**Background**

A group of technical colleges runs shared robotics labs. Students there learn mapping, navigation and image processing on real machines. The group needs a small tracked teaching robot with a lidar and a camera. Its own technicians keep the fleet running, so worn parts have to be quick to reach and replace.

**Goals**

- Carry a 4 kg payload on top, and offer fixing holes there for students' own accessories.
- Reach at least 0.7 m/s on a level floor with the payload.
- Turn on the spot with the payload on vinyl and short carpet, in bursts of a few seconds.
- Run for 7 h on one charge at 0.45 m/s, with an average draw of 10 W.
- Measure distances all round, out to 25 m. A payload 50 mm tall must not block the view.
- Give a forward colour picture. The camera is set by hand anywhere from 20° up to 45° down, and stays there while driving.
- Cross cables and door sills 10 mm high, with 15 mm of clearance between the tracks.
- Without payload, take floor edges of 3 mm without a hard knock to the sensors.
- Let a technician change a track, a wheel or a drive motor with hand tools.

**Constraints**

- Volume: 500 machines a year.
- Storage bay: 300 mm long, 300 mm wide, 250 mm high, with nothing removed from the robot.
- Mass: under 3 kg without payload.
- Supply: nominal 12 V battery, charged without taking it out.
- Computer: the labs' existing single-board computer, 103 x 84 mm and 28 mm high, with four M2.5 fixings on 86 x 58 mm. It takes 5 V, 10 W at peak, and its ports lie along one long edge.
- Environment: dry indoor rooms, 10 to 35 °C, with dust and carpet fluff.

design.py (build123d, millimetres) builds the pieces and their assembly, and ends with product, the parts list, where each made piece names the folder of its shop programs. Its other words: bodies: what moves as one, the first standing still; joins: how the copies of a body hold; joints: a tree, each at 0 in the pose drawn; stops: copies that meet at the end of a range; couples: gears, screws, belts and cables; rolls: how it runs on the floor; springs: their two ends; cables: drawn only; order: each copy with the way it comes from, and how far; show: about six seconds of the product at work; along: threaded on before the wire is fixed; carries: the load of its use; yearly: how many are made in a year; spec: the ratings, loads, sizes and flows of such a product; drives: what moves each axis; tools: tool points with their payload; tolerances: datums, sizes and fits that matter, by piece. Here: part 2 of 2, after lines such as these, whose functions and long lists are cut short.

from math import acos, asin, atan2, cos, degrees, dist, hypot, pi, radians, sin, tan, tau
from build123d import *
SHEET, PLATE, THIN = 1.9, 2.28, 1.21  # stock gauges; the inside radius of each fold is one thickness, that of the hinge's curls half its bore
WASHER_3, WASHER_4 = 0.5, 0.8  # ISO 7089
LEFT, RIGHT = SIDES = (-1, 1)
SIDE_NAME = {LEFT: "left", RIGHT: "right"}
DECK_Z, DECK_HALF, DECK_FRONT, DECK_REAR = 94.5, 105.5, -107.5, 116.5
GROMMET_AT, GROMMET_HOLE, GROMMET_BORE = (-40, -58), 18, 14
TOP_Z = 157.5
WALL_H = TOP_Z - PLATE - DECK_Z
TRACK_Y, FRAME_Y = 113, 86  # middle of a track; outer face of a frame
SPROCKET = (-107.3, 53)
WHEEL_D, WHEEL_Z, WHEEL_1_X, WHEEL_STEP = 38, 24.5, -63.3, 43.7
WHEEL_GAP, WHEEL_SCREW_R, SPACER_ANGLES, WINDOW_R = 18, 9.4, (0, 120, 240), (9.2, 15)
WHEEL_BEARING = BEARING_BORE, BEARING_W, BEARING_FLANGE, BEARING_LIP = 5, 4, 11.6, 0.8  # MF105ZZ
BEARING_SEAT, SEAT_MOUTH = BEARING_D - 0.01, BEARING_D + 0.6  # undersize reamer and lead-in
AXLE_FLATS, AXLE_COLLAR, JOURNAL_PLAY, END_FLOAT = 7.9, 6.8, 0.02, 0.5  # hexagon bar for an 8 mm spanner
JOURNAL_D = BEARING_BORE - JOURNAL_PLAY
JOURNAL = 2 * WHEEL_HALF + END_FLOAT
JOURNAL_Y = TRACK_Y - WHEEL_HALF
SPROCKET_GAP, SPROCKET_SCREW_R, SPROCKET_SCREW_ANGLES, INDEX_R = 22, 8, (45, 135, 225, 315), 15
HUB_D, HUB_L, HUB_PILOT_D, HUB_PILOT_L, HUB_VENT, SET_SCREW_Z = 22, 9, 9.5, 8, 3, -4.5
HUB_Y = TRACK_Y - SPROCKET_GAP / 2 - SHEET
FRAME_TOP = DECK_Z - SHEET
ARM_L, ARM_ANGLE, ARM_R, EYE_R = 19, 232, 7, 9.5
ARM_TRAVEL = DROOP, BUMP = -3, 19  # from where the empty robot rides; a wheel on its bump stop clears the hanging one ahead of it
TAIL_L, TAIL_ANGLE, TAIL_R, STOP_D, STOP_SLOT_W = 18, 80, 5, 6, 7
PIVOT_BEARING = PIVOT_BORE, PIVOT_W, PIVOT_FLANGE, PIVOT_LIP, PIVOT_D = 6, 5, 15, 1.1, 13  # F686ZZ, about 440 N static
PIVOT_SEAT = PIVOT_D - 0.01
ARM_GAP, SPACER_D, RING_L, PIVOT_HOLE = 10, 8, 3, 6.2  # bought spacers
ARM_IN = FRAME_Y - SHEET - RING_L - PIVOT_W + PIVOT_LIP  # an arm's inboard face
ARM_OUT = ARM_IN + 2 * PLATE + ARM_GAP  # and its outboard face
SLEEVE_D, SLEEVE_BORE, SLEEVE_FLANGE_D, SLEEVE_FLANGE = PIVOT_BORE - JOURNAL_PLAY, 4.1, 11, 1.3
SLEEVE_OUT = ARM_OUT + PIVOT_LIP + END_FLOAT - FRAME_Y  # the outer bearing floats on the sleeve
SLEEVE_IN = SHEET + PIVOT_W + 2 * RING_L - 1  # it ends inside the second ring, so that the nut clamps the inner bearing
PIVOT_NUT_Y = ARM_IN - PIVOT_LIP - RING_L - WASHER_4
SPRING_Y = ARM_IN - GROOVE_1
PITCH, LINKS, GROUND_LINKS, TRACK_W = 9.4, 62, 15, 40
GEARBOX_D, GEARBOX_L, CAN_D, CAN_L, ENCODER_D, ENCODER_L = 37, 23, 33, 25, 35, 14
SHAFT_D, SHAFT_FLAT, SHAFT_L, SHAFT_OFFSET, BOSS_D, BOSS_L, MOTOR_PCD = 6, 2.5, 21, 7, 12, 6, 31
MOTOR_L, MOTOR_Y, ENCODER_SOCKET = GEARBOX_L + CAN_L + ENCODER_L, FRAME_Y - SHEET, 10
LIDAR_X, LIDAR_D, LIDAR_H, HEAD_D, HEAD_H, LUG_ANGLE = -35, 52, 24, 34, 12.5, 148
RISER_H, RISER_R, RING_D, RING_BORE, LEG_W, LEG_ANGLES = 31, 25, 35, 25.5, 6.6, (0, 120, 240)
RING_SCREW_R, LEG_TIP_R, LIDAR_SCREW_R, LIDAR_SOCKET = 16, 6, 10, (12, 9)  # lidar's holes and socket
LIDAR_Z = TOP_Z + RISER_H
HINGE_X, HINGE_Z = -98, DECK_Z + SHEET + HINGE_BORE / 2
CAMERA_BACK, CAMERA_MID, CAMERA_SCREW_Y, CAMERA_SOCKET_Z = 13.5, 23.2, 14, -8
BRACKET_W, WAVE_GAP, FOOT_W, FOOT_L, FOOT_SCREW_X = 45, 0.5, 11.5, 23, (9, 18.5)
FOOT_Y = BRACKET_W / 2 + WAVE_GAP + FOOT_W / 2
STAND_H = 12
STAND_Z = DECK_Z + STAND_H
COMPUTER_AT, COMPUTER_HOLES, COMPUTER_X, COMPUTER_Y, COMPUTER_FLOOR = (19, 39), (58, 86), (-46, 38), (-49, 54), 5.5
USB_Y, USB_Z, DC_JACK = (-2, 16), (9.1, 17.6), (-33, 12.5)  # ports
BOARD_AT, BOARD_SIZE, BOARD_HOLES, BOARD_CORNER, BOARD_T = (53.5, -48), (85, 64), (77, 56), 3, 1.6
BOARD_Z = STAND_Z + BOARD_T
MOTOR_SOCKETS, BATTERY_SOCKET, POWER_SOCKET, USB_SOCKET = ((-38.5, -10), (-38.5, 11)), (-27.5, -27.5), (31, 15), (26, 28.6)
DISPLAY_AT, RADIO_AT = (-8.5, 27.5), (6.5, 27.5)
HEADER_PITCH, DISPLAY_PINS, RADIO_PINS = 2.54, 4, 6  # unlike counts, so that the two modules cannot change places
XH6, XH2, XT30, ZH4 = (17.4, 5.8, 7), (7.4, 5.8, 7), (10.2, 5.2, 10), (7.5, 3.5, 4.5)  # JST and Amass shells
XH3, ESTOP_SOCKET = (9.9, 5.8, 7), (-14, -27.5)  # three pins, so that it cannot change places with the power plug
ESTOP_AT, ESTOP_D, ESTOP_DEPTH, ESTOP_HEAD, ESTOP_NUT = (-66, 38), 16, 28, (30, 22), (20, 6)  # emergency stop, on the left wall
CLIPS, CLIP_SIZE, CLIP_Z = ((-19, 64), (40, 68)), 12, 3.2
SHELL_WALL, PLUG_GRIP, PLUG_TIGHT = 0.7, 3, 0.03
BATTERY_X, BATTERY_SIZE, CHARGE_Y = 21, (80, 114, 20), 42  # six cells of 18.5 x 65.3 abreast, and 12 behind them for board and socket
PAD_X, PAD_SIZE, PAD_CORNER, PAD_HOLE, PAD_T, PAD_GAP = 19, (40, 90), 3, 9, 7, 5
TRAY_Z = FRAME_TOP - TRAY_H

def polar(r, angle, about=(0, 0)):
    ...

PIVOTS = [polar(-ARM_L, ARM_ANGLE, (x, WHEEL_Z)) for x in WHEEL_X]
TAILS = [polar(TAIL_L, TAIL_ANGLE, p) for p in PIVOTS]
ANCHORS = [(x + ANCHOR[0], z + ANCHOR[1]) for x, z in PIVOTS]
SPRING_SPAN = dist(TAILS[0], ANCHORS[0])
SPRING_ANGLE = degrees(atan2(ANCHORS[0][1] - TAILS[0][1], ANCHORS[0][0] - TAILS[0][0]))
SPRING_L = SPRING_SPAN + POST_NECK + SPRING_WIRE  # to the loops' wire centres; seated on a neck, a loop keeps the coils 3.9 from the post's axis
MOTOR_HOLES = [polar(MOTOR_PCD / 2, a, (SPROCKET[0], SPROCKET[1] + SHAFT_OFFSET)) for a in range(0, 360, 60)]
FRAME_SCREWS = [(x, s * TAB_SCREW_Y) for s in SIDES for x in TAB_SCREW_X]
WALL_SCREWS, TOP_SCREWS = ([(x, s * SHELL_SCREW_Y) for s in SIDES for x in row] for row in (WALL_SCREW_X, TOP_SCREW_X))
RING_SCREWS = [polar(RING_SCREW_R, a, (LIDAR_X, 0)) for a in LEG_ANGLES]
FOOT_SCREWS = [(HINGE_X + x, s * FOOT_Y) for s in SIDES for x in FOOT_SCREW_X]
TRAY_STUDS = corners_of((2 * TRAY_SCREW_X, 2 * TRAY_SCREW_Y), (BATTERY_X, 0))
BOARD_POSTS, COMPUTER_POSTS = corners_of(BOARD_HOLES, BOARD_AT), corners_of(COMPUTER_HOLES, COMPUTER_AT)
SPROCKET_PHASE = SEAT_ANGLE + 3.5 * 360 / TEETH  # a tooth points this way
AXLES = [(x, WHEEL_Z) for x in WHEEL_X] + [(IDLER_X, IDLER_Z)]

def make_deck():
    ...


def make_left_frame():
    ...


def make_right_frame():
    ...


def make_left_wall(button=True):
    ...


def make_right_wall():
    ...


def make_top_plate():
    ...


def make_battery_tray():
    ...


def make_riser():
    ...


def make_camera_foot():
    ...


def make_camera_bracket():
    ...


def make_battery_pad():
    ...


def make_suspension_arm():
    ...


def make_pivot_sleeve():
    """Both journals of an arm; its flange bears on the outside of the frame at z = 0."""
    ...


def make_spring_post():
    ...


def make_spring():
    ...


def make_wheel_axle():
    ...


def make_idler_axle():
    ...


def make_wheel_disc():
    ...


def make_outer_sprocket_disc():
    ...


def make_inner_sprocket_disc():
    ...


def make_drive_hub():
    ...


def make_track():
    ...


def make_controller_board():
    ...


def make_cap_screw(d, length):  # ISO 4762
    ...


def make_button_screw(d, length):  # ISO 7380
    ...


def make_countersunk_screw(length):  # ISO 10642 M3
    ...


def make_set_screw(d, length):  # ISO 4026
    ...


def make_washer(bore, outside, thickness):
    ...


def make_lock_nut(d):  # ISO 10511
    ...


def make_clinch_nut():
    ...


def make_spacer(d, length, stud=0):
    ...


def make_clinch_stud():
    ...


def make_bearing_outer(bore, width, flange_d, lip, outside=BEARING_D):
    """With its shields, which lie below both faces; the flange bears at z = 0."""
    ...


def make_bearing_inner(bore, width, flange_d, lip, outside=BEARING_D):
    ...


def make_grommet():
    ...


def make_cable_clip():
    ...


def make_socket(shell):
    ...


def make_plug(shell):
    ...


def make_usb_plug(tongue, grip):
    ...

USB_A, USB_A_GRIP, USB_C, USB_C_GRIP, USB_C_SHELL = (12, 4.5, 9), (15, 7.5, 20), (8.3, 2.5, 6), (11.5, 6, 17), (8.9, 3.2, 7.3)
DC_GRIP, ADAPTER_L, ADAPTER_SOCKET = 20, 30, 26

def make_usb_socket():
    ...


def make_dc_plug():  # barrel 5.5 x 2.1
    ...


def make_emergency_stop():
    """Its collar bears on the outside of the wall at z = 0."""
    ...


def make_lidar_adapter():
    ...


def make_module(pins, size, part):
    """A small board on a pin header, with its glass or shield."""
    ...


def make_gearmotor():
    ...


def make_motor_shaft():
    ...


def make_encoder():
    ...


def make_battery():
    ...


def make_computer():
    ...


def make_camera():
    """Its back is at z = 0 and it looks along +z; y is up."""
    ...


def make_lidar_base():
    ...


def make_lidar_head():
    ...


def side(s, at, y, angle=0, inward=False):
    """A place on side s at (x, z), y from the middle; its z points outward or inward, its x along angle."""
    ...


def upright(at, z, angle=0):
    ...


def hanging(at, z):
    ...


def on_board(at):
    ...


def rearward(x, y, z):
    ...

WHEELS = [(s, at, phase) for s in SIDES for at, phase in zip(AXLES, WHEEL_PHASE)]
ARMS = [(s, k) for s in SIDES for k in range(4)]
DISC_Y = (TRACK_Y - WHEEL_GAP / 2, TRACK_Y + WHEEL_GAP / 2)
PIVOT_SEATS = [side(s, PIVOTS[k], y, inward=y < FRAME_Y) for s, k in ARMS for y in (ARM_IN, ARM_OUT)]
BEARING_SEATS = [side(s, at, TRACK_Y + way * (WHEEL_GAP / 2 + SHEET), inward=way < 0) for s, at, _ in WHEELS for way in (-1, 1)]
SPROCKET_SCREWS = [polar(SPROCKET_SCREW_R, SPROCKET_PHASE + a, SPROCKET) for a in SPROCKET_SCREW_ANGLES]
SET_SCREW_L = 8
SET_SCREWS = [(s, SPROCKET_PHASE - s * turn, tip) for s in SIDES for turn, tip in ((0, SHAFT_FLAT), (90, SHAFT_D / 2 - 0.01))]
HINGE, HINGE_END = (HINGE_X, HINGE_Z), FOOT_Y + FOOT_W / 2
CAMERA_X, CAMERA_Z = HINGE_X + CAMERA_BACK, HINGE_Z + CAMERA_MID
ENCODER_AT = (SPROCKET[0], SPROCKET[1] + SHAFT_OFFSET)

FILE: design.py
PORT_X = COMPUTER_AT[0] + COMPUTER_X[1]
LOW_PORTS = [(PORT_X, COMPUTER_AT[1] + y, STAND_Z + USB_Z[0]) for y in USB_Y]
ADAPTER_PORT = (PORT_X, COMPUTER_AT[1] + USB_Y[0], STAND_Z + USB_Z[1])
DC_PORT = (PORT_X, COMPUTER_AT[1] + DC_JACK[0], STAND_Z + DC_JACK[1])
ADAPTER_MOUTH = (PORT_X + ADAPTER_SOCKET, ADAPTER_PORT[1], ADAPTER_PORT[2] + 0.8 + ZH4[2])
USB_MOUTH = (on_board(USB_SOCKET)[0], on_board(USB_SOCKET)[1] + USB_C_SHELL[2] / 2, BOARD_Z + USB_C_SHELL[1] / 2)
LIDAR_MOUTH = (LIDAR_X + LIDAR_SOCKET[0], LIDAR_SOCKET[1])
ESTOP = (ESTOP_AT[0], DECK_Z + ESTOP_AT[1])


def spring_place(s, k):
    (x, z), (along_x, along_z) = polar((SPRING_SPAN - SPRING_L) / 2, SPRING_ANGLE, TAILS[k]), polar(1, SPRING_ANGLE)
    return Location(Plane((x, s * SPRING_Y, z), x_dir=(along_z, 0, -along_x), z_dir=(along_x, 0, along_z)))


def set_screw_place(s, angle, tip):
    x, z = polar(tip + SET_SCREW_L, angle, SPROCKET)
    return Location(Plane((x, s * (HUB_Y + SET_SCREW_Z), z), x_dir=(0, 1, 0), z_dir=(cos(radians(angle)), 0, sin(radians(angle)))))


if __name__ == "__main__":
    arm, sleeve, post, spring = make_suspension_arm(), make_pivot_sleeve(), make_spring_post(), make_spring()
    disc, wheel_axle, idler_axle = make_wheel_disc(), make_wheel_axle(), make_idler_axle()
    inner_disc, outer_disc, hub = make_inner_sprocket_disc(), make_outer_sprocket_disc(), make_drive_hub()
    track, foot, stud = make_track(), make_camera_foot(), make_clinch_stud()
    motor, shaft, encoder = make_gearmotor(), make_motor_shaft(), make_encoder()
    outer_ring, inner_ring, clinch = make_bearing_outer(*WHEEL_BEARING), make_bearing_inner(*WHEEL_BEARING), make_clinch_nut()
    pivot_outer, pivot_inner, ring = make_bearing_outer(*PIVOT_BEARING), make_bearing_inner(*PIVOT_BEARING), make_washer(6.1, SPACER_D, RING_L)
    stop_spacer, axle_spacer = make_washer(3.2, STOP_D, ARM_GAP), make_washer(4.2, SPACER_D, ARM_GAP)
    wheel_spacer, sprocket_spacer = make_spacer(3, WHEEL_GAP), make_spacer(3, SPROCKET_GAP, stud=6)
    board_post, computer_post = make_spacer(3, STAND_H), make_spacer(2.5, STAND_H)
    button_3x20, cap_3x8, sunk_3x6 = make_button_screw(3, 20), make_cap_screw(3, 8), make_countersunk_screw(6)
    button_25x6, button_25x10, button_3x6 = make_button_screw(2.5, 6), make_button_screw(2.5, 10), make_button_screw(3, 6)
    button_4x8, button_4x20, button_4x30 = make_button_screw(4, 8), make_button_screw(4, 20), make_button_screw(4, 30)
    button_3x5, nut_3, nut_4 = make_button_screw(3, 5), make_lock_nut(3), make_lock_nut(4)
    washer_3, washer_4, wave = make_washer(3.2, 7, WASHER_3), make_washer(4.3, 9, WASHER_4), make_washer(4.3, 8, WAVE_GAP)
    set_screw, clip = make_set_screw(4, SET_SCREW_L), make_cable_clip()
    xh6_socket, xh6_plug, zh4_plug = make_socket(XH6), make_plug(XH6), make_plug(ZH4)
    usb_plug = make_usb_plug(USB_A, USB_A_GRIP)

    assembly = Compound(children=[
        Location((0, 0, DECK_Z)) * make_deck(),  # Deck-1
        Location((0, -FRAME_Y, 0)) * make_left_frame(),  # Left frame-1
        Location((0, FRAME_Y, 0)) * make_right_frame(),  # Right frame-1
        *[upright(at, DECK_Z) * button_3x6 for at in FRAME_SCREWS],  # Frame screw with thread lock
        Location((0, -DECK_HALF, DECK_Z)) * make_left_wall(),  # Left wall-1
        Location((0, DECK_HALF, DECK_Z)) * make_right_wall(),  # Right wall-1
        side(LEFT, ESTOP, DECK_HALF) * make_emergency_stop(),  # Emergency stop button-1
        side(LEFT, ESTOP, DECK_HALF - SHEET, inward=True) * make_washer(ESTOP_D, *ESTOP_NUT),  # Emergency stop nut-1
        *[hanging(at, FRAME_TOP) * clinch for at in WALL_SCREWS],  # Clinch nut
        *[hanging(at, DECK_Z + WALL_H - SHEET) * clinch for at in TOP_SCREWS],  # Clinch nut
        *[hanging(at, FRAME_TOP - SHEET) * clinch for at in FRAME_SCREWS],  # Clinch nut
        *[upright(at, DECK_Z + SHEET) * button_3x6 for at in WALL_SCREWS],  # Wall screw
        Location((0, 0, TOP_Z - PLATE)) * make_top_plate(),  # Top plate-1
        *[upright(at, TOP_Z) * sunk_3x6 for at in TOP_SCREWS],  # Top screw

        *[side(s, SPROCKET, MOTOR_Y, 90) * motor for s in SIDES],  # Gearmotor
        *[side(s, SPROCKET, MOTOR_Y, SPROCKET_PHASE) * shaft for s in SIDES],  # Gearmotor shaft
        *[side(s, ENCODER_AT, MOTOR_Y - GEARBOX_L - CAN_L, 90, True) * encoder for s in SIDES],  # Motor encoder
        *[side(s, at, FRAME_Y) * button_3x6 for s in SIDES for at in MOTOR_HOLES],  # Motor screw with thread lock
        *[side(s, SPROCKET, HUB_Y, SPROCKET_PHASE) * hub for s in SIDES],  # Drive hub
        *[set_screw_place(*where) * set_screw for where in SET_SCREWS],  # Set screw with thread lock
        *[side(s, SPROCKET, HUB_Y, SPROCKET_PHASE) * inner_disc for s in SIDES],  # Inner sprocket disc
        *[side(s, SPROCKET, TRACK_Y + SPROCKET_GAP / 2, SPROCKET_PHASE) * outer_disc for s in SIDES],  # Outer sprocket disc
        *[side(s, at, HUB_Y + SHEET) * sprocket_spacer for s in SIDES for at in SPROCKET_SCREWS],  # Sprocket spacer
        *[side(s, at, TRACK_Y + SPROCKET_GAP / 2 + SHEET) * cap_3x8 for s in SIDES for at in SPROCKET_SCREWS],  # Sprocket screw with thread lock

        *[Location((PIVOTS[k][0], s * y + PLATE / 2, PIVOTS[k][1]), (90, 0, 0)) * arm
          for s, k in ARMS for y in (ARM_IN + PLATE / 2, ARM_OUT - PLATE / 2)],  # Suspension arm
        *[seat * pivot_outer for seat in PIVOT_SEATS],  # Pivot bearing outer ring
        *[seat * pivot_inner for seat in PIVOT_SEATS],  # Pivot bearing inner ring
        *[side(s, PIVOTS[k], FRAME_Y) * sleeve for s, k in ARMS],  # Pivot sleeve
        *[side(s, PIVOTS[k], y, inward=True) * ring for s, k in ARMS for y in (FRAME_Y - SHEET, ARM_IN - PIVOT_LIP)],  # Pivot ring
        *[side(s, PIVOTS[k], FRAME_Y + SLEEVE_OUT) * button_4x30 for s, k in ARMS],  # Pivot screw
        *[side(s, PIVOTS[k], PIVOT_NUT_Y) * washer_4 for s, k in ARMS],  # Pivot washer
        *[side(s, PIVOTS[k], PIVOT_NUT_Y, inward=True) * nut_4 for s, k in ARMS],  # Pivot nut
        *[side(s, TAILS[k], ARM_IN + PLATE) * stop_spacer for s, k in ARMS],  # Stop spacer
        *[side(s, AXLES[k], ARM_IN + PLATE) * axle_spacer for s, k in ARMS],  # Axle spacer
        *[side(s, TAILS[k], ARM_IN, inward=True) * post for s, k in ARMS],  # Spring post
        *[side(s, ANCHORS[k], FRAME_Y - SHEET, inward=True) * post for s, k in ARMS],  # Spring post
        *[side(s, TAILS[k], ARM_OUT) * button_3x20 for s, k in ARMS],  # Stop screw with thread lock
        *[side(s, ANCHORS[k], FRAME_Y) * button_3x6 for s, k in ARMS],  # Anchor screw with thread lock
        *[spring_place(s, k) * spring for s, k in ARMS],  # Suspension spring

        *[side(s, AXLES[k], JOURNAL_Y) * wheel_axle for s, k in ARMS],  # Wheel axle
        *[side(s, AXLES[4], JOURNAL_Y) * idler_axle for s in SIDES],  # Idler axle
        *[side(s, AXLES[k], ARM_IN, inward=True) * button_4x20 for s, k in ARMS],  # Axle screw with thread lock
        *[side(s, AXLES[4], FRAME_Y - SHEET - WASHER_4, inward=True) * button_4x8 for s in SIDES],  # Idler screw with nylon locking patch
        *[side(s, AXLES[4], y, inward=y < FRAME_Y) * washer_4 for s in SIDES for y in (FRAME_Y - SHEET, FRAME_Y)],  # Idler washer
        *[side(s, at, y, phase, y < TRACK_Y) * disc for s, at, phase in WHEELS for y in DISC_Y],  # Wheel disc
        *[side(s, polar(WHEEL_SCREW_R, phase + a, at), DISC_Y[0]) * wheel_spacer for s, at, phase in WHEELS for a in SPACER_ANGLES],  # Wheel spacer
        *[side(s, polar(WHEEL_SCREW_R, phase + a, at), TRACK_Y + way * (WHEEL_GAP / 2 + SHEET), inward=way < 0) * cap_3x8
          for s, at, phase in WHEELS for way in (-1, 1) for a in SPACER_ANGLES],  # Wheel screw with thread lock
        *[seat * outer_ring for seat in BEARING_SEATS],  # Bearing outer ring
        *[seat * inner_ring for seat in BEARING_SEATS],  # Bearing inner ring
        *[side(s, at, JOURNAL_Y + JOURNAL) * washer_3 for s, at, _ in WHEELS],  # Retaining washer
        *[side(s, at, JOURNAL_Y + JOURNAL + WASHER_3) * button_3x6 for s, at, _ in WHEELS],  # Retaining screw with thread lock

        *[Location((0, s * TRACK_Y, 0)) * track for s in SIDES],  # Track

        Location((LIDAR_X, 0, TOP_Z)) * make_riser(),  # Lidar riser-1
        *[hanging(at, TOP_Z - PLATE) * button_3x5 for at in RING_SCREWS],  # Foot screw with thread lock
        Location((LIDAR_X, 0, LIDAR_Z)) * make_lidar_base(),  # Lidar base-1
        Location((LIDAR_X, 0, LIDAR_Z + LIDAR_H)) * make_lidar_head(),  # Lidar head-1
        *[hanging(polar(LIDAR_SCREW_R, a, (LIDAR_X, 0)), LIDAR_Z - SHEET) * button_25x6 for a in LEG_ANGLES],  # Sensor screw

        *[Location((HINGE_X, s * FOOT_Y, HINGE_Z)) * foot for s in SIDES],  # Camera foot
        *[hanging(at, FRAME_TOP) * button_3x5 for at in FOOT_SCREWS],  # Foot screw with thread lock
        Location((HINGE_X, 0, HINGE_Z)) * make_camera_bracket(),  # Camera bracket-1
        *[side(s, HINGE, BRACKET_W / 2) * wave for s in SIDES],  # Wave washer
        side(RIGHT, HINGE, HINGE_END) * make_cap_screw(4, 75),  # Hinge screw-1
        side(LEFT, HINGE, HINGE_END) * nut_4,  # Hinge nut-1
        Location(Plane((CAMERA_X, 0, CAMERA_Z), x_dir=(0, -1, 0), z_dir=(-1, 0, 0))) * make_camera(),  # Camera-1
        *[rearward(CAMERA_X + THIN, s * CAMERA_SCREW_Y, CAMERA_Z) * button_25x6 for s in SIDES],  # Sensor screw

        Location((BATTERY_X, 0, TRAY_Z)) * make_battery_tray(),  # Battery tray-1
        *[hanging(at, DECK_Z) * stud for at in TRAY_STUDS],  # Clinch stud
        *[hanging(at, FRAME_TOP - SHEET) * nut_3 for at in TRAY_STUDS],  # Tray nut
        Location((BATTERY_X, 0, TRAY_Z + SHEET)) * make_battery(),  # Battery-1
        hanging((PAD_X, 0), FRAME_TOP) * make_battery_pad(),  # Battery pad-1
        upright(GROMMET_AT, DECK_Z) * make_grommet(),  # Grommet-1
        *[upright(at, DECK_Z) * clip for at in CLIPS],  # Cable clip
        *[upright(at, DECK_Z) * board_post for at in BOARD_POSTS],  # Board post
        *[hanging(at, FRAME_TOP) * button_3x6 for at in BOARD_POSTS],  # Board screw
        *[upright(at, BOARD_Z) * button_3x6 for at in BOARD_POSTS],  # Board screw
        upright(BOARD_AT, STAND_Z) * make_controller_board(),  # Controller board-1
        upright(on_board(DISPLAY_AT), BOARD_Z) * make_module(DISPLAY_PINS, (12, 38, 1.2), (11.5, 30, 1.5)),  # Display-1
        upright(on_board(RADIO_AT), BOARD_Z) * make_module(RADIO_PINS, (16, 27, 1), (11, 14, 2)),  # Bluetooth module-1
        *[upright(on_board(at), BOARD_Z, 90) * xh6_socket for at in MOTOR_SOCKETS],  # Motor socket
        upright(on_board(BATTERY_SOCKET), BOARD_Z) * make_socket(XT30),  # Battery socket-1
        upright(on_board(POWER_SOCKET), BOARD_Z) * make_socket(XH2),  # Power socket-1
        upright(on_board(ESTOP_SOCKET), BOARD_Z) * make_socket(XH3),  # Emergency stop socket-1
        upright(on_board(USB_SOCKET), BOARD_Z) * make_usb_socket(),  # USB socket-1
        *[upright(at, DECK_Z) * computer_post for at in COMPUTER_POSTS],  # Computer post
        *[hanging(at, FRAME_TOP) * button_25x6 for at in COMPUTER_POSTS],  # Post screw
        *[upright(at, STAND_Z + COMPUTER_FLOOR) * button_25x10 for at in COMPUTER_POSTS],  # Computer screw
        upright(COMPUTER_AT, STAND_Z) * make_computer(),  # Computer-1
        rearward(*ADAPTER_PORT) * make_lidar_adapter(),  # Lidar adapter-1

        *[upright(on_board(at), BOARD_Z + XH6[2], 90) * xh6_plug for at in MOTOR_SOCKETS],  # Motor plug
        *[side(s, ENCODER_AT, MOTOR_Y - MOTOR_L, 90, True) * Location((ENCODER_SOCKET, 0, 0), 90) * xh6_plug for s in SIDES],  # Encoder plug
        upright(on_board(BATTERY_SOCKET), BOARD_Z + XT30[2]) * make_plug(XT30),  # Battery plug-1
        upright(on_board(POWER_SOCKET), BOARD_Z + XH2[2]) * make_plug(XH2),  # Power plug-1
        upright(on_board(ESTOP_SOCKET), BOARD_Z + XH3[2]) * make_plug(XH3),  # Emergency stop plug-1
        rearward(*DC_PORT) * make_dc_plug(),  # DC plug-1
        *[rearward(*at) * usb_plug for at in LOW_PORTS],  # USB plug
        Location(USB_MOUTH, (-90, 0, 0)) * make_usb_plug(USB_C, USB_C_GRIP),  # USB-C plug-1
        Location(Plane((CAMERA_X, 0, CAMERA_Z + CAMERA_SOCKET_Z), x_dir=(0, -1, 0), z_dir=(1, 0, 0))) * zh4_plug,  # Sensor plug-1
        hanging(LIDAR_MOUTH, LIDAR_Z) * zh4_plug,  # Sensor plug-2
        Location(ADAPTER_MOUTH, (0, 0, 90)) * zh4_plug,  # Sensor plug-3
    ])


# ---------------------------------------------------------------- the product
UP, DOWN, AFT, FORE = [0, 0, 1], [0, 0, -1], [1, 0, 0], [-1, 0, 0]
ALUMINIUM, BRIGHT, STAINLESS = "aluminium 5052-H32", "aluminium", "stainless steel"
WHITE, BLACK = "#f0f0ef anodised aluminium", "#222324 paint"
MOTOR = "DC gear motor 37 mm, brushed 12 V 4 W, 30:1, 430 rpm unloaded, 0.1 N m at 0.6 A, with suppression capacitors and 500-line encoder"
LIDAR = "2D time-of-flight lidar 25 m, 5 V 1 W, with brushless motor and encoder"
BEARING, ARM_BEARING = "flanged ball bearing MF105ZZ 5 x 10 x 4, greased", "flanged ball bearing F686ZZ 6 x 13 x 5, greased"


def names(piece, count, group=0):
    """The copies of a piece that make up its group-th set of count."""
    return [f"{piece}-{group * count + k + 1}" for k in range(count)]


def name(piece, index):
    return f"{piece}-{index + 1}"


def put(copies, way=None, travel=20):
    return {"put": [copies] if isinstance(copies, str) else copies, **({"from": way, "travel": travel} if way else {})}


def thread(d, start, end, male=False):
    return {"male": male, "d": d, "pitch": {2.5: 0.45, 3: 0.5, 4: 0.7, 16: 1}[d], "from": list(start), "to": list(end)}


def made(folder, material, finish, **more):
    return {"folder": folder, "material": material, "finish": finish, **more}


def bought(what, finish=None, **more):
    return {"bought": what, **({"finish": finish} if finish else {}), **more}


def fitted(seat, round_face, size):
    return {"general": "ISO 2768-mK", "datums": [seat, round_face], "features": [{"at": round_face, "size": size, "ra": 0.8}]}


def brass_spacer(d, length, grams):
    return bought(f"brass hexagon standoff M{d} x {length}, female-female", "brass", material="brass", grams=grams, threads=[thread(d, (0, 0, 0), (0, 0, length))])


def round_spacer(bore, outside, length, material, finish):
    return bought(f"round spacer {bore} x {outside} x {length}", finish, material=material)


def wheel_label(w):
    return f"{SIDE_NAME[WHEELS[w][0]]} " + ("idler" if w % 5 == 4 else f"wheel {w % 5 + 1}")


def arm_label(a):
    return f"{SIDE_NAME[ARMS[a][0]]} arm {a % 4 + 1}"


def frame_of(s):
    return f"{SIDE_NAME[s].title()} frame-1"


def axle_of(w):
    return name("Idler axle", w // 5) if w % 5 == 4 else name("Wheel axle", w - w // 5)


def with_bearing(plate, bearing, index, way):
    """A disc or an arm plate with its bearing pressed in up to the flange."""
    rings = [name(f"{bearing} {ring} ring", index) for ring in ("outer", "inner")]
    return {"group": f"{plate.lower()} {index + 1}", "steps": [put(name(plate, index)), put(rings, way)]}


def wheel_steps(w):
    """The outer disc slides on over the axle, which lines the two bearings up before the outer screws are driven."""
    out, inward = ([0, way * WHEELS[w][0], 0] for way in (1, -1))
    screws = names("Wheel screw with thread lock", 6, w)
    inner, outer = with_bearing("Wheel disc", "Bearing", 2 * w, inward), with_bearing("Wheel disc", "Bearing", 2 * w + 1, out)
    return {"group": wheel_label(w), "steps": [
        *inner["steps"], put(names("Wheel spacer", 3, w), out), put(screws[:3], inward), put(axle_of(w), inward, 35),
        outer, put("@" + outer["group"], out), put(screws[3:], out),
        put(name("Retaining washer", w), out), put(name("Retaining screw with thread lock", w), out)]}


def gear_steps(i, s):
    """One side's running gear, built on its frame. Both plates of an arm sit on their sleeve before they are screwed together."""
    out, inward, label = [0, s, 0], [0, -s, 0], SIDE_NAME[s]
    rings = names("Pivot ring", 8, i)
    steps = [put(frame_of(s)), put(names("Clinch nut", 4, 2 + i), DOWN),
             put(names("Spring post", 4, 2 + i), inward), put(names("Anchor screw with thread lock", 4, i), out),
             put(names("Pivot sleeve", 4, i), out), put(rings[::2], inward)]
    for a in range(4 * i, 4 * i + 4):
        inner, outer = with_bearing("Suspension arm", "Pivot bearing", 2 * a, inward), with_bearing("Suspension arm", "Pivot bearing", 2 * a + 1, out)
        steps += [inner, put("@" + inner["group"], inward), put([name("Stop spacer", a), name("Axle spacer", a)], out), outer, put("@" + outer["group"], out)]
    steps += [put(names("Pivot screw", 4, i), out, 30), put(rings[1::2], inward), put(names("Pivot washer", 4, i), inward), put(names("Pivot nut", 4, i), inward),
              put(names("Spring post", 4, i), inward), put(names("Stop screw with thread lock", 4, i), out),
              put(names("Suspension spring", 4, i), inward),  # its loops go over the posts' heads and drop into the grooves
              put([name(piece, i) for piece in ("Gearmotor", "Gearmotor shaft", "Motor encoder")], inward, 40), put(names("Motor screw with thread lock", 6, i), out),
              put(name("Encoder plug", i), inward),
              {"group": f"{label} sprocket", "steps": [put(name("Drive hub", i)), put(name("Inner sprocket disc", i), out), put(names("Sprocket spacer", 4, i), out),
                                                       put(name("Outer sprocket disc", i), out), put(names("Sprocket screw with thread lock", 4, i), out)]},
              put(f"@{label} sprocket", out, 30)]
    for k in (2 * i, 2 * i + 1):
        x, z = polar(1, SET_SCREWS[k][1])
        steps.append(put(name("Set screw with thread lock", k), [x, 0, z], 15))
    steps.append(put(name("Idler washer", 2 * i + 1), out))
    for w in range(5 * i, 5 * i + 5):
        steps += [wheel_steps(w), put("@" + wheel_label(w), out, 50)]
    steps.append(put(names("Axle screw with thread lock", 4, i), inward))
    steps.append({"put": [name("Track", i)], "in_place": "wound"})  # laid round the wheels open, and closed by its last pin
    # the idler is drawn back in its slot by a spanner on its hexagon, and clamped; its screw can be slackened again from the open rear
    steps += [put(name("Idler washer", 2 * i), inward), put(name("Idler screw with nylon locking patch", i), inward)]
    return {"group": f"{label} running gear", "steps": steps}


bodies = {"chassis": ["Deck-1"], "lidar head": ["Lidar head-1"],
          "camera": ["Camera bracket-1", "Camera-1", "Sensor screw-4", "Sensor screw-5", "Sensor plug-1"]}
joints = [{"name": "lidar scan", "type": "hinge", "on": "chassis", "moves": "lidar head", "at": [LIDAR_X, 0, LIDAR_Z + LIDAR_H], "axis": UP},
          {"name": "camera tilt", "type": "hinge", "on": "chassis", "moves": "camera", "at": [HINGE_X, 0, HINGE_Z], "axis": [0, 1, 0], "range": [-55, 24],
           "holds_by": ["Wave washer-1", "Camera bracket-1"]}]
joins, stops, springs, couples, drives = [], [], [], [], []
for i, s in enumerate(SIDES):
    label = f"{SIDE_NAME[s]} sprocket"
    bodies[label] = ([name(piece, i) for piece in ("Gearmotor shaft", "Drive hub", "Inner sprocket disc", "Outer sprocket disc")]
                     + names("Set screw with thread lock", 2, i) + names("Sprocket spacer", 4, i) + names("Sprocket screw with thread lock", 4, i))
    joints.append({"name": label, "type": "hinge", "on": "chassis", "moves": label, "at": [SPROCKET[0], s * TRACK_Y, SPROCKET[1]], "axis": [0, -1, 0]})
    drives.append({"joint": label, "by": [name("Gearmotor", i), name("Gearmotor shaft", i)], "rated": 0.1, "peak": 0.44, "speed": 2580})
    joins += [[nut, frame_of(s), "press"] for nut in names("Clinch nut", 4, 2 + i)]
    joins += [[name("Motor socket", i), "Controller board-1", "solder"], [name("Motor plug", i), name("Motor socket", i), "press"],
              [name("Encoder plug", i), name("Motor encoder", i), "press"], [name("USB plug", i), "Computer-1", "press"]]
    joins += [[nut, "Deck-1", "press"] for nut in names("Clinch nut", 2, i)]
    joins += [[nut, f"{SIDE_NAME[s].title()} wall-1", "press"] for nut in names("Clinch nut", 2, 2 + i)]
drives.append({"joint": "lidar scan", "by": ["Lidar base-1", "Lidar head-1"], "rated": 0.003, "peak": 0.006, "speed": 3600})  # torques estimated

for a, (s, k) in enumerate(ARMS):
    label = arm_label(a)
    plates, rings = names("Suspension arm", 2, a), names("Pivot bearing outer ring", 2, a)
    bodies[label] = plates + rings + [name(piece, a) for piece in ("Stop spacer", "Axle spacer", "Spring post", "Stop screw with thread lock", "Axle screw with thread lock")]
    joins += [[ring, plate, "press"] for ring, plate in zip(rings, plates)]
    joints.append({"name": label, "type": "hinge", "on": "chassis", "moves": label, "at": [PIVOTS[k][0], s * (ARM_IN + ARM_OUT) / 2, PIVOTS[k][1]],
                   "axis": [0, 1, 0], "range": list(ARM_TRAVEL)})
    stops += [{"joint": label, "at": end, "between": [name("Stop spacer", a), frame_of(s)]} for end in ARM_TRAVEL]
    springs.append({"copy": name("Suspension spring", a), "from": [label, [TAILS[k][0], s * SPRING_Y, TAILS[k][1]]],
                    "to": ["chassis", [ANCHORS[k][0], s * SPRING_Y, ANCHORS[k][1]]]})
for w, (s, (x, z), _) in enumerate(WHEELS):
    label, carrier = wheel_label(w), "chassis" if w % 5 == 4 else arm_label(w - w // 5)
    bodies[label] = names("Wheel disc", 2, w) + names("Wheel spacer", 3, w) + names("Wheel screw with thread lock", 6, w) + names("Bearing outer ring", 2, w)
    bodies[carrier] += [axle_of(w), *names("Bearing inner ring", 2, w), name("Retaining washer", w), name("Retaining screw with thread lock", w)]
    joints.append({"name": label, "type": "hinge", "on": carrier, "moves": label, "at": [x, s * TRACK_Y, z], "axis": [0, -1, 0]})
    couples.append({"follows": label, "drive": f"{SIDE_NAME[s]} sprocket", "belt": name("Track", w // 5),
                    "between": [name("Wheel disc", 2 * w + w % 2), name(("Inner", "Outer")[w % 2] + " sprocket disc", w // 5)]})
    joins += [[ring, disc, "press"] for ring, disc in zip(names("Bearing outer ring", 2, w), names("Wheel disc", 2, w))]
BOARD_PARTS = ["Battery socket-1", "Power socket-1", "USB socket-1", "Display-1", "Bluetooth module-1", "Emergency stop socket-1"]
joins += [[part, "Controller board-1", "solder"] for part in BOARD_PARTS]
joins += [[plug, socket, "press"] for plug, socket in (
    ("Emergency stop plug-1", "Emergency stop socket-1"),
    ("Battery plug-1", "Battery socket-1"), ("Power plug-1", "Power socket-1"), ("USB-C plug-1", "USB socket-1"), ("DC plug-1", "Computer-1"),
    ("Lidar adapter-1", "Computer-1"), ("Sensor plug-1", "Camera-1"), ("Sensor plug-2", "Lidar base-1"), ("Sensor plug-3", "Lidar adapter-1"))]
joins += [[stud, "Deck-1", "press"] for stud in names("Clinch stud", 4)] + [[stuck, "Deck-1", "glue"] for stuck in ["Battery pad-1", *names("Cable clip", 2)]]

# Each lead is threaded and clipped before its second plug goes in; only the plugs are listed
order = [
    put("Deck-1"), put(names("Clinch nut", 4), DOWN), put(names("Clinch stud", 4) + ["Grommet-1"], UP), put("Battery pad-1", DOWN),
    put(names("Board post", 4) + names("Computer post", 4) + names("Cable clip", 2), UP), put(names("Board screw", 4) + names("Post screw", 4), DOWN),
    {"group": "camera", "steps": [
        put("Camera bracket-1"), put("Camera-1", FORE), put(["Sensor screw-4", "Sensor screw-5", "Sensor plug-1"], AFT),
        put("Wave washer-2", [0, 1, 0]), put("Camera foot-2", [0, 1, 0]), put("Hinge screw-1", [0, 1, 0], 80),
        put("Wave washer-1", [0, -1, 0]), put("Camera foot-1", [0, -1, 0]), put("Hinge nut-1", [0, -1, 0])]},
    put("@camera", UP), put(names("Foot screw with thread lock", 7)[3:], DOWN),
    gear_steps(0, LEFT), put("@left running gear", [0, -1, 0], 120), put(names("Frame screw with thread lock", 4), UP),
    gear_steps(1, RIGHT), put("@right running gear", [0, 1, 0], 120), put(names("Frame screw with thread lock", 4, 1), UP),
    {"group": "battery", "steps": [put("Battery tray-1"), put("Battery-1", UP, 30)]},
    put("@battery", DOWN, 90), put(names("Tray nut", 4), DOWN),
    {"group": "controller", "steps": [put("Controller board-1"), put(BOARD_PARTS + names("Motor socket", 2), UP)]},
    put("@controller", UP), put(names("Board screw", 4, 1), UP), put("Computer-1", UP), put(names("Computer screw", 4), UP),
    put(names("Motor plug", 2) + ["Battery plug-1", "Power plug-1"], UP), put("USB-C plug-1", [0, 1, 0], 10),
    put(names("USB plug", 2) + ["DC plug-1", "Lidar adapter-1"], AFT), put("Sensor plug-3", UP),
    {"group": "left wall", "steps": [put("Left wall-1"), put(names("Clinch nut", 2, 2), DOWN),
                                     put("Emergency stop button-1", [0, -1, 0], 40), put("Emergency stop nut-1", [0, 1, 0], 40)]},
    {"group": "right wall", "steps": [put("Right wall-1"), put(names("Clinch nut", 2, 3), DOWN)]},
    put("@left wall", [0, -1, 0], 30), put("@right wall", [0, 1, 0], 30), put(names("Wall screw", 4), UP),
    put("Emergency stop plug-1", UP),
    {"group": "top", "steps": [
        put("Lidar riser-1"), put(["Lidar base-1", "Lidar head-1"], UP), put(names("Sensor screw", 3), DOWN, 40), put("Sensor plug-2", DOWN, 10),
        put("Top plate-1", DOWN), put(names("Foot screw with thread lock", 3), DOWN)]},
    put("@top", UP, 30), put(names("Top screw", 4), UP)]


def lead(d, *way):
    """A cable through (point, direction) on the chassis, or (point, direction, body)."""
    return {"d": d, "finish": "black rubber", "through": [[body[0] if body else "chassis", list(at), list(heading)] for at, heading, *body in way]}


def plug_top(at, shell):
    return (*on_board(at), BOARD_Z + shell[2] + PLUG_GRIP)


def encoder_tail(s):
    return ENCODER_AT[0], s * (MOTOR_Y - MOTOR_L - PLUG_GRIP), ENCODER_AT[1] + ENCODER_SOCKET


def usb_tail(k):
    return (PORT_X + USB_A_GRIP[2], *LOW_PORTS[k][1:])


def in_grommet(angle, z):
    return (*polar(3.7, angle, GROMMET_AT), z)


#   11.1 V: battery, 10 A at most -> battery lead (2 x 1.0 mm2, XT30) -> 10 A fuse -> main switch SW1 (by Q1).
#   Motor rail, 11.1 V, 5.4 A at most: enable switch SW2 and the emergency stop (J7), in series, cut it (by Q2) -> two DRV8871 bridges, which also brake. Each is limited to 2.7 A
#   (0.44 N m), under the 3 A of the XH plugs at both ends of a lead; a resettable fuse (holds 1.1 A, trips at 2 A) cuts a blocked motor off.
#   5.1 V, 3 A: TPS5430 on the controller -> power lead -> computer (2 A) -> its USB ports feed camera (0.15 A) and adapter with lidar (0.25 A).
#   3.3 V, 0.2 A: AMS1117 -> STM32, inertial sensor, CAN, USB-serial, display, Bluetooth and both encoders.
#   Left and right motor with encoder: six-core lead (motor + and - 0.34 mm2; 3.3 V, A, B, ground 0.08 mm2) -> J3 and J4 -> bridges U3 and U4, timers 2 and 4.
#   Controller to computer: USB lead. Camera: four-core lead to USB. Lidar: four-core lead to its adapter. No brakes and no fan.
#   J2 (12 V out, behind the fuse and main switch) and J6 (CAN) are left free for the user.
cables = [
    lead(4, ((BATTERY_X - BATTERY_SIZE[0] / 2, -46, TRAY_Z + 7), FORE), (in_grommet(0, 92), UP), (in_grommet(0, 112), UP),
         ((-10, -68, 139), (1, -0.2, 0)), ((8, -73, 139), (1, -0.2, 0)), (plug_top(BATTERY_SOCKET, XT30), DOWN)),
    lead(3.5, (encoder_tail(LEFT), (0, 1, 0)), ((-93, -5, 67), AFT), ((-68, -28, 66), (0.5, -0.85, 0)), ((-55, -48, 68), (0.6, -0.75, 0.25)),
         (in_grommet(240, 90), UP), (in_grommet(240, 114), UP), ((-18, -61, 144), AFT), ((-4, -58, 141), (1, 0.1, -0.3)), (plug_top(MOTOR_SOCKETS[0], XH6), DOWN)),
    lead(3.5, (encoder_tail(RIGHT), (0, -1, 0)), ((-93, 5, 72), AFT), ((-60, -20, 72), (0.5, -0.85, 0)), ((-50, -39, 73), (0.45, -0.85, 0.2)),
         (in_grommet(120, 91), UP), (in_grommet(120, 112), UP), ((-18, -47, 136), (1, 0.3, 0)), ((-2, -41, 136), (1, 0.3, 0)), (plug_top(MOTOR_SOCKETS[1], XH6), DOWN)),
    lead(3, ((ESTOP[0], ESTOP_DEPTH - DECK_HALF, ESTOP[1]), (0, 1, 0)), ((-54, -68, 131), AFT), ((-10, -88, 127), AFT),
         ((22, -87, 131), (1, 0.4, 0)), (plug_top(ESTOP_SOCKET, XH3), DOWN)),
    lead(3, (plug_top(POWER_SOCKET, XH2), UP), ((94, -24, 134), (0.7, 0.7, 0)), ((100, -6, 127), (0, 0.85, -0.5)), ((PORT_X + DC_GRIP, *DC_PORT[1:]), FORE)),
    lead(3, ((USB_MOUTH[0], USB_MOUTH[1] + USB_C_GRIP[2], USB_MOUTH[2]), (0, 1, 0)), ((90, 13, 109), (1, 0.3, 0)), ((100, 25, 112), (0, 1, 0.25)), (usb_tail(0), FORE)),
    lead(3, ((CAMERA_X + PLUG_GRIP, 0, CAMERA_Z + CAMERA_SOCKET_Z), AFT, "camera"), ((-64, 18, 109), (0, 1, -0.35)), ((-67, 50, 100), (-0.1, 1, -0.1)),
         ((-49, 71, 98.5), AFT), *(((*at, DECK_Z + CLIP_Z), AFT) for at in CLIPS), ((83, 76, 100), AFT), ((96, 65.5, 108), (0, -0.8, 0.6)),
         (usb_tail(1), FORE)),  # the bow between camera and first clip lies loose, and is the tilt's slack
    lead(2.5, ((*LIDAR_MOUTH, LIDAR_Z - PLUG_GRIP), DOWN), ((LIDAR_X + 5, 0.5, TOP_Z), DOWN), ((-14, 8, 142), (1, 0.4, 0)), ((25, 45, 141), (1, 0.2, 0)),
         ((68, 38, 147), (1, -0.1, 0)), ((*ADAPTER_MOUTH[:2], ADAPTER_MOUTH[2] + PLUG_GRIP), DOWN)),
]


def driving(travel, scans, seconds, **more):
    return {"move": {"roll": travel, "lidar scan": 360 * scans, **more}, "seconds": seconds, "steady": True}


def bump(k):
    """Both k-th road wheels ride up, the others are level."""
    return {arm_label(a): 0.9 * BUMP * (a % 4 == k) for a in range(len(ARMS))}


show = [driving(120, 3, 1.2), *(driving(164 + 44 * k, 4 + k, 0.4, **bump(k)) for k in range(5)),
        driving(340, 10, 0.8, **{"camera tilt": -25}), driving(340, 12, 0.8, **{"camera tilt": 0}), driving(150, 15, 1.2)]

product = {
    "name": "Tracked educational robot with lidar and camera",
    "yearly": 500,
    "pieces": {
        "Deck": made("deck", ALUMINIUM, WHITE),
        "Left frame": made("left_frame", ALUMINIUM, BRIGHT),
        "Right frame": made("right_frame", ALUMINIUM, BRIGHT),
        "Left wall": made("left_wall", ALUMINIUM, WHITE),
        "Right wall": made("right_wall", ALUMINIUM, WHITE),
        "Top plate": made("top_plate", ALUMINIUM, WHITE),
        "Battery tray": made("battery_tray", ALUMINIUM, BRIGHT),
        "Battery pad": made("battery_pad", "foam", "black foam"),
        "Lidar riser": made("lidar_riser", "mild steel S235", BLACK),
        "Camera foot": made("camera_foot", "steel DC01", BLACK),
        "Camera bracket": made("camera_bracket", "steel DC01", BLACK),
        "Suspension arm": made("suspension_arm", ALUMINIUM, "#3a3b3d anodised aluminium"),
        "Pivot sleeve": made("pivot_sleeve", "brass C360", "brass"),
        "Spring post": made("spring_post", "aluminium 6061-T6", BRIGHT),
        "Suspension spring": made("suspension_spring", "spring steel", "steel"),
        "Wheel axle": made("wheel_axle", "stainless steel 303", "stainless steel"),
        "Idler axle": made("idler_axle", "stainless steel 303", "stainless steel"),
        "Wheel disc": made("wheel_disc", ALUMINIUM, WHITE),
        "Inner sprocket disc": made("inner_sprocket_disc", ALUMINIUM, WHITE),
        "Outer sprocket disc": made("outer_sprocket_disc", ALUMINIUM, WHITE),
        "Drive hub": made("drive_hub", "aluminium 6061-T6", BRIGHT, threads=[
            thread(3, (*polar(SPROCKET_SCREW_R, a), 0), (*polar(SPROCKET_SCREW_R, a), -HUB_L)) for a in SPROCKET_SCREW_ANGLES]),
        "Controller board": made("controller_board", "FR4", "black plastic"),

        "Track": bought(f"link track, chain of {LINKS} acetal links on steel pins, {PITCH} pitch, {TRACK_W} wide", "#2b2c2d plastic", material="acetal (POM)", grams=110),
        "Gearmotor": bought(MOTOR, "zinc steel", grams=155, threads=[
            thread(3, (*at, 0), (*at, -5.5)) for at in (polar(MOTOR_PCD / 2, a, (SHAFT_OFFSET, 0)) for a in range(30, 360, 60))]),
        "Gearmotor shaft": bought(MOTOR, "steel", grams=4.5),
        "Motor encoder": bought(MOTOR, "black plastic", grams=10),
        "Lidar base": bought(LIDAR, "#1c1d1e plastic", grams=45, threads=[
            thread(2.5, (*polar(LIDAR_SCREW_R, a), 0), (*polar(LIDAR_SCREW_R, a), 6)) for a in LEG_ANGLES]),
        "Lidar head": bought(LIDAR, "#2a2b2c plastic", grams=15),
        "Camera": bought("USB colour camera 720p, 85 x 47 degrees, 5 V 0.7 W", "#242526 plastic", grams=50, threads=[
            thread(2.5, (s * CAMERA_SCREW_Y, 0, 0), (s * CAMERA_SCREW_Y, 0, 6)) for s in SIDES]),
        "Computer": bought("single-board computer 5 V 5 W (10 W peak) with heat sink and base, Jetson Nano size", "black plastic", grams=140),
        "Lidar adapter": bought("USB to serial adapter CP2102, 5 V", "blue plastic", grams=5),
        "Display": bought("OLED display module 0.91 inch, I2C, 3.3 V", "#1d3f7a plastic", grams=3),
        "Bluetooth module": bought("Bluetooth serial module JDY-33 on a six-pin carrier, 3.3 V", "#1d3f7a plastic", grams=3),
        "Battery": bought("lithium-ion battery 3S2P of 3.5 Ah 18650 cells, 11.1 V 7 Ah, with protection board, thermistor and charging socket", "black plastic", grams=300),
        "Grommet": bought("open rubber grommet 14 x 18", "black rubber", material="rubber"),
        "Cable clip": bought("self-adhesive cable clip 12 x 12, for a 3 mm lead", "black plastic", material="PA6"),
        "Motor socket": bought("JST XH header B6B-XH-A", "white plastic", material="PA6", grams=0.6),
        "Motor plug": bought("JST XH plug XHP-6", "white plastic", material="PA6", grams=0.6),
        "Encoder plug": bought("JST XH plug XHP-6", "white plastic", material="PA6", grams=0.6),
        "Battery socket": bought("XT30UPB-M board connector 15 A", "yellow plastic", material="PA6", grams=1),
        "Battery plug": bought("XT30U-F plug 15 A", "yellow plastic", material="PA6", grams=1),
        "Power socket": bought("JST XH header B2B-XH-A", "white plastic", material="PA6", grams=0.3),
        "Power plug": bought("JST XH plug XHP-2", "white plastic", material="PA6", grams=0.3),
        "USB socket": bought("USB-C receptacle, 16 pins", "stainless steel", grams=0.6),
        "USB-C plug": bought("USB-C plug, moulded on its lead", "black plastic", grams=3),
        "USB plug": bought("USB-A plug, moulded on its lead", "black plastic", grams=5),
        "DC plug": bought("DC barrel plug 5.5 x 2.1, moulded on its lead", "black plastic", grams=4),
        "Sensor plug": bought("JST ZH plug ZHR-4, 1.5 mm pitch", "black plastic", material="PA6", grams=0.2),
        "Emergency stop button": bought("latching emergency stop button for a 16 mm hole, turned to release, one normally closed contact", "#c4201d plastic",
                                        grams=20, threads=[thread(ESTOP_D, (0, 0, 0), (0, 0, -15), male=True)]),
        "Emergency stop nut": bought("ring nut M16 x 1, supplied with the emergency stop button", "black plastic", material="PA6", grams=1,
                                     threads=[thread(ESTOP_D, (0, 0, 0), (0, 0, ESTOP_NUT[1]))]),
        "Emergency stop socket": bought("JST XH header B3B-XH-A", "white plastic", material="PA6", grams=0.4),
        "Emergency stop plug": bought("JST XH plug XHP-3", "white plastic", material="PA6", grams=0.4),

        "Bearing outer ring": bought(BEARING, "steel", grams=0.9),
        "Bearing inner ring": bought(BEARING, "steel", grams=0.4),
        "Pivot bearing outer ring": bought(ARM_BEARING, "steel", grams=2.4),
        "Pivot bearing inner ring": bought(ARM_BEARING, "steel", grams=0.6),
        "Pivot ring": round_spacer(6.1, SPACER_D, RING_L, "aluminium 6061-T6", BRIGHT),
        "Axle spacer": round_spacer(4.2, SPACER_D, ARM_GAP, "aluminium 6061-T6", BRIGHT),
        "Stop spacer": round_spacer(3.2, STOP_D, ARM_GAP, "brass", "brass"),
        "Wheel spacer": brass_spacer(3, WHEEL_GAP, 2),
        "Board post": brass_spacer(3, STAND_H, 1.3),
        "Computer post": brass_spacer(2.5, STAND_H, 1.4),
        "Sprocket spacer": bought(f"brass hexagon standoff M3 x {SPROCKET_GAP} + 6, male-female", "brass", material="brass", grams=3.3, threads=[
            thread(3, (0, 0, 0), (0, 0, -6), male=True), thread(3, (0, 0, SPROCKET_GAP), (0, 0, SPROCKET_GAP - 9))]),
        "Frame screw with thread lock": bought("ISO7380 M3x6", STAINLESS),
        "Clinch stud": bought("STUD M3x10"),
        "Tray nut": bought("ISO10511 M3"),
        "Clinch nut": bought("CLINCH M3"),
        "Wall screw": bought("ISO7380 M3x6", STAINLESS),
        "Top screw": bought("ISO10642 M3x6", "blackened steel"),
        "Motor screw with thread lock": bought("ISO7380 M3x6", STAINLESS),
        "Set screw with thread lock": bought("ISO4026 M4x8"),
        "Sprocket screw with thread lock": bought("ISO4762 M3x8", STAINLESS),
        "Pivot screw": bought("ISO7380 M4x30", STAINLESS),
        "Pivot washer": bought("ISO7089 M4"),
        "Pivot nut": bought("ISO10511 M4"),
        "Stop screw with thread lock": bought("ISO7380 M3x20", STAINLESS),
        "Anchor screw with thread lock": bought("ISO7380 M3x6", "blackened steel"),
        "Axle screw with thread lock": bought("ISO7380 M4x20", STAINLESS),
        "Idler screw with nylon locking patch": bought("ISO7380 M4x8", STAINLESS),
        "Idler washer": bought("ISO7089 M4"),
        "Wheel screw with thread lock": bought("ISO4762 M3x8", STAINLESS),
        "Retaining washer": bought("ISO7089 M3"),
        "Retaining screw with thread lock": bought("ISO7380 M3x6", STAINLESS),
        "Foot screw with thread lock": bought("ISO7380 M3x5", "blackened steel"),
        "Sensor screw": bought("ISO7380 M2.5x6", "blackened steel"),
        "Wave washer": bought("wave spring washer DIN 137 A M4, 4.3 x 8", "blackened steel", material="spring steel"),
        "Hinge screw": bought("ISO4762 M4x75", "blackened steel"),
        "Hinge nut": bought("ISO10511 M4", "blackened steel"),
        "Board screw": bought("ISO7380 M3x6", STAINLESS),
        "Post screw": bought("ISO7380 M2.5x6", STAINLESS),
        "Computer screw": bought("ISO7380 M2.5x10", STAINLESS),
    },
    "bodies": bodies,
    "joins": joins,
    "joints": joints,
    "stops": stops,
    "springs": springs,
    "couples": couples,
    "drives": drives,
    "tools": [{"on": "Top plate-1", "at": [20, 0, TOP_Z], "payload_kg": 4}],
    "carries": [{"on": ["Top plate-1"], "newtons": 40}],
    "order": order,
    "rolls": {"along": FORE, "wheels": [[f"{SIDE_NAME[s]} sprocket", name("Outer sprocket disc", i)] for i, s in enumerate(SIDES)]},
    "cables": cables,
    "show": show,
    "tolerances": {
        "Wheel disc": fitted([WHEEL_D / 2 - 2, 0, SHEET], [BEARING_SEAT / 2, 0, SHEET / 2], "H6"),
        "Drive hub": fitted([HUB_D / 2 - 2, 0, 0], [-SHAFT_D / 2, 0, 0], "H7"),
        "Suspension arm": fitted([0, EYE_R - 1, 0], [PIVOT_SEAT / 2, 0, PLATE / 2], "H6"),
        "Pivot sleeve": fitted([SLEEVE_FLANGE_D / 2 - 1, 0, 0], [SLEEVE_D / 2, 0, -SLEEVE_IN / 2], "h7"),
        **{piece: fitted([AXLE_COLLAR / 2 - 0.4, 0, 0], [JOURNAL_D / 2, 0, JOURNAL / 2], "h7") for piece in ("Wheel axle", "Idler axle")}},
    "spec": {"size": [268, 268, None], "grams": 2840, "volts": 12, "watts": 10, "run_hours": 7},  # 8 W of electronics and 2 W of drive at 0.45 m/s
}
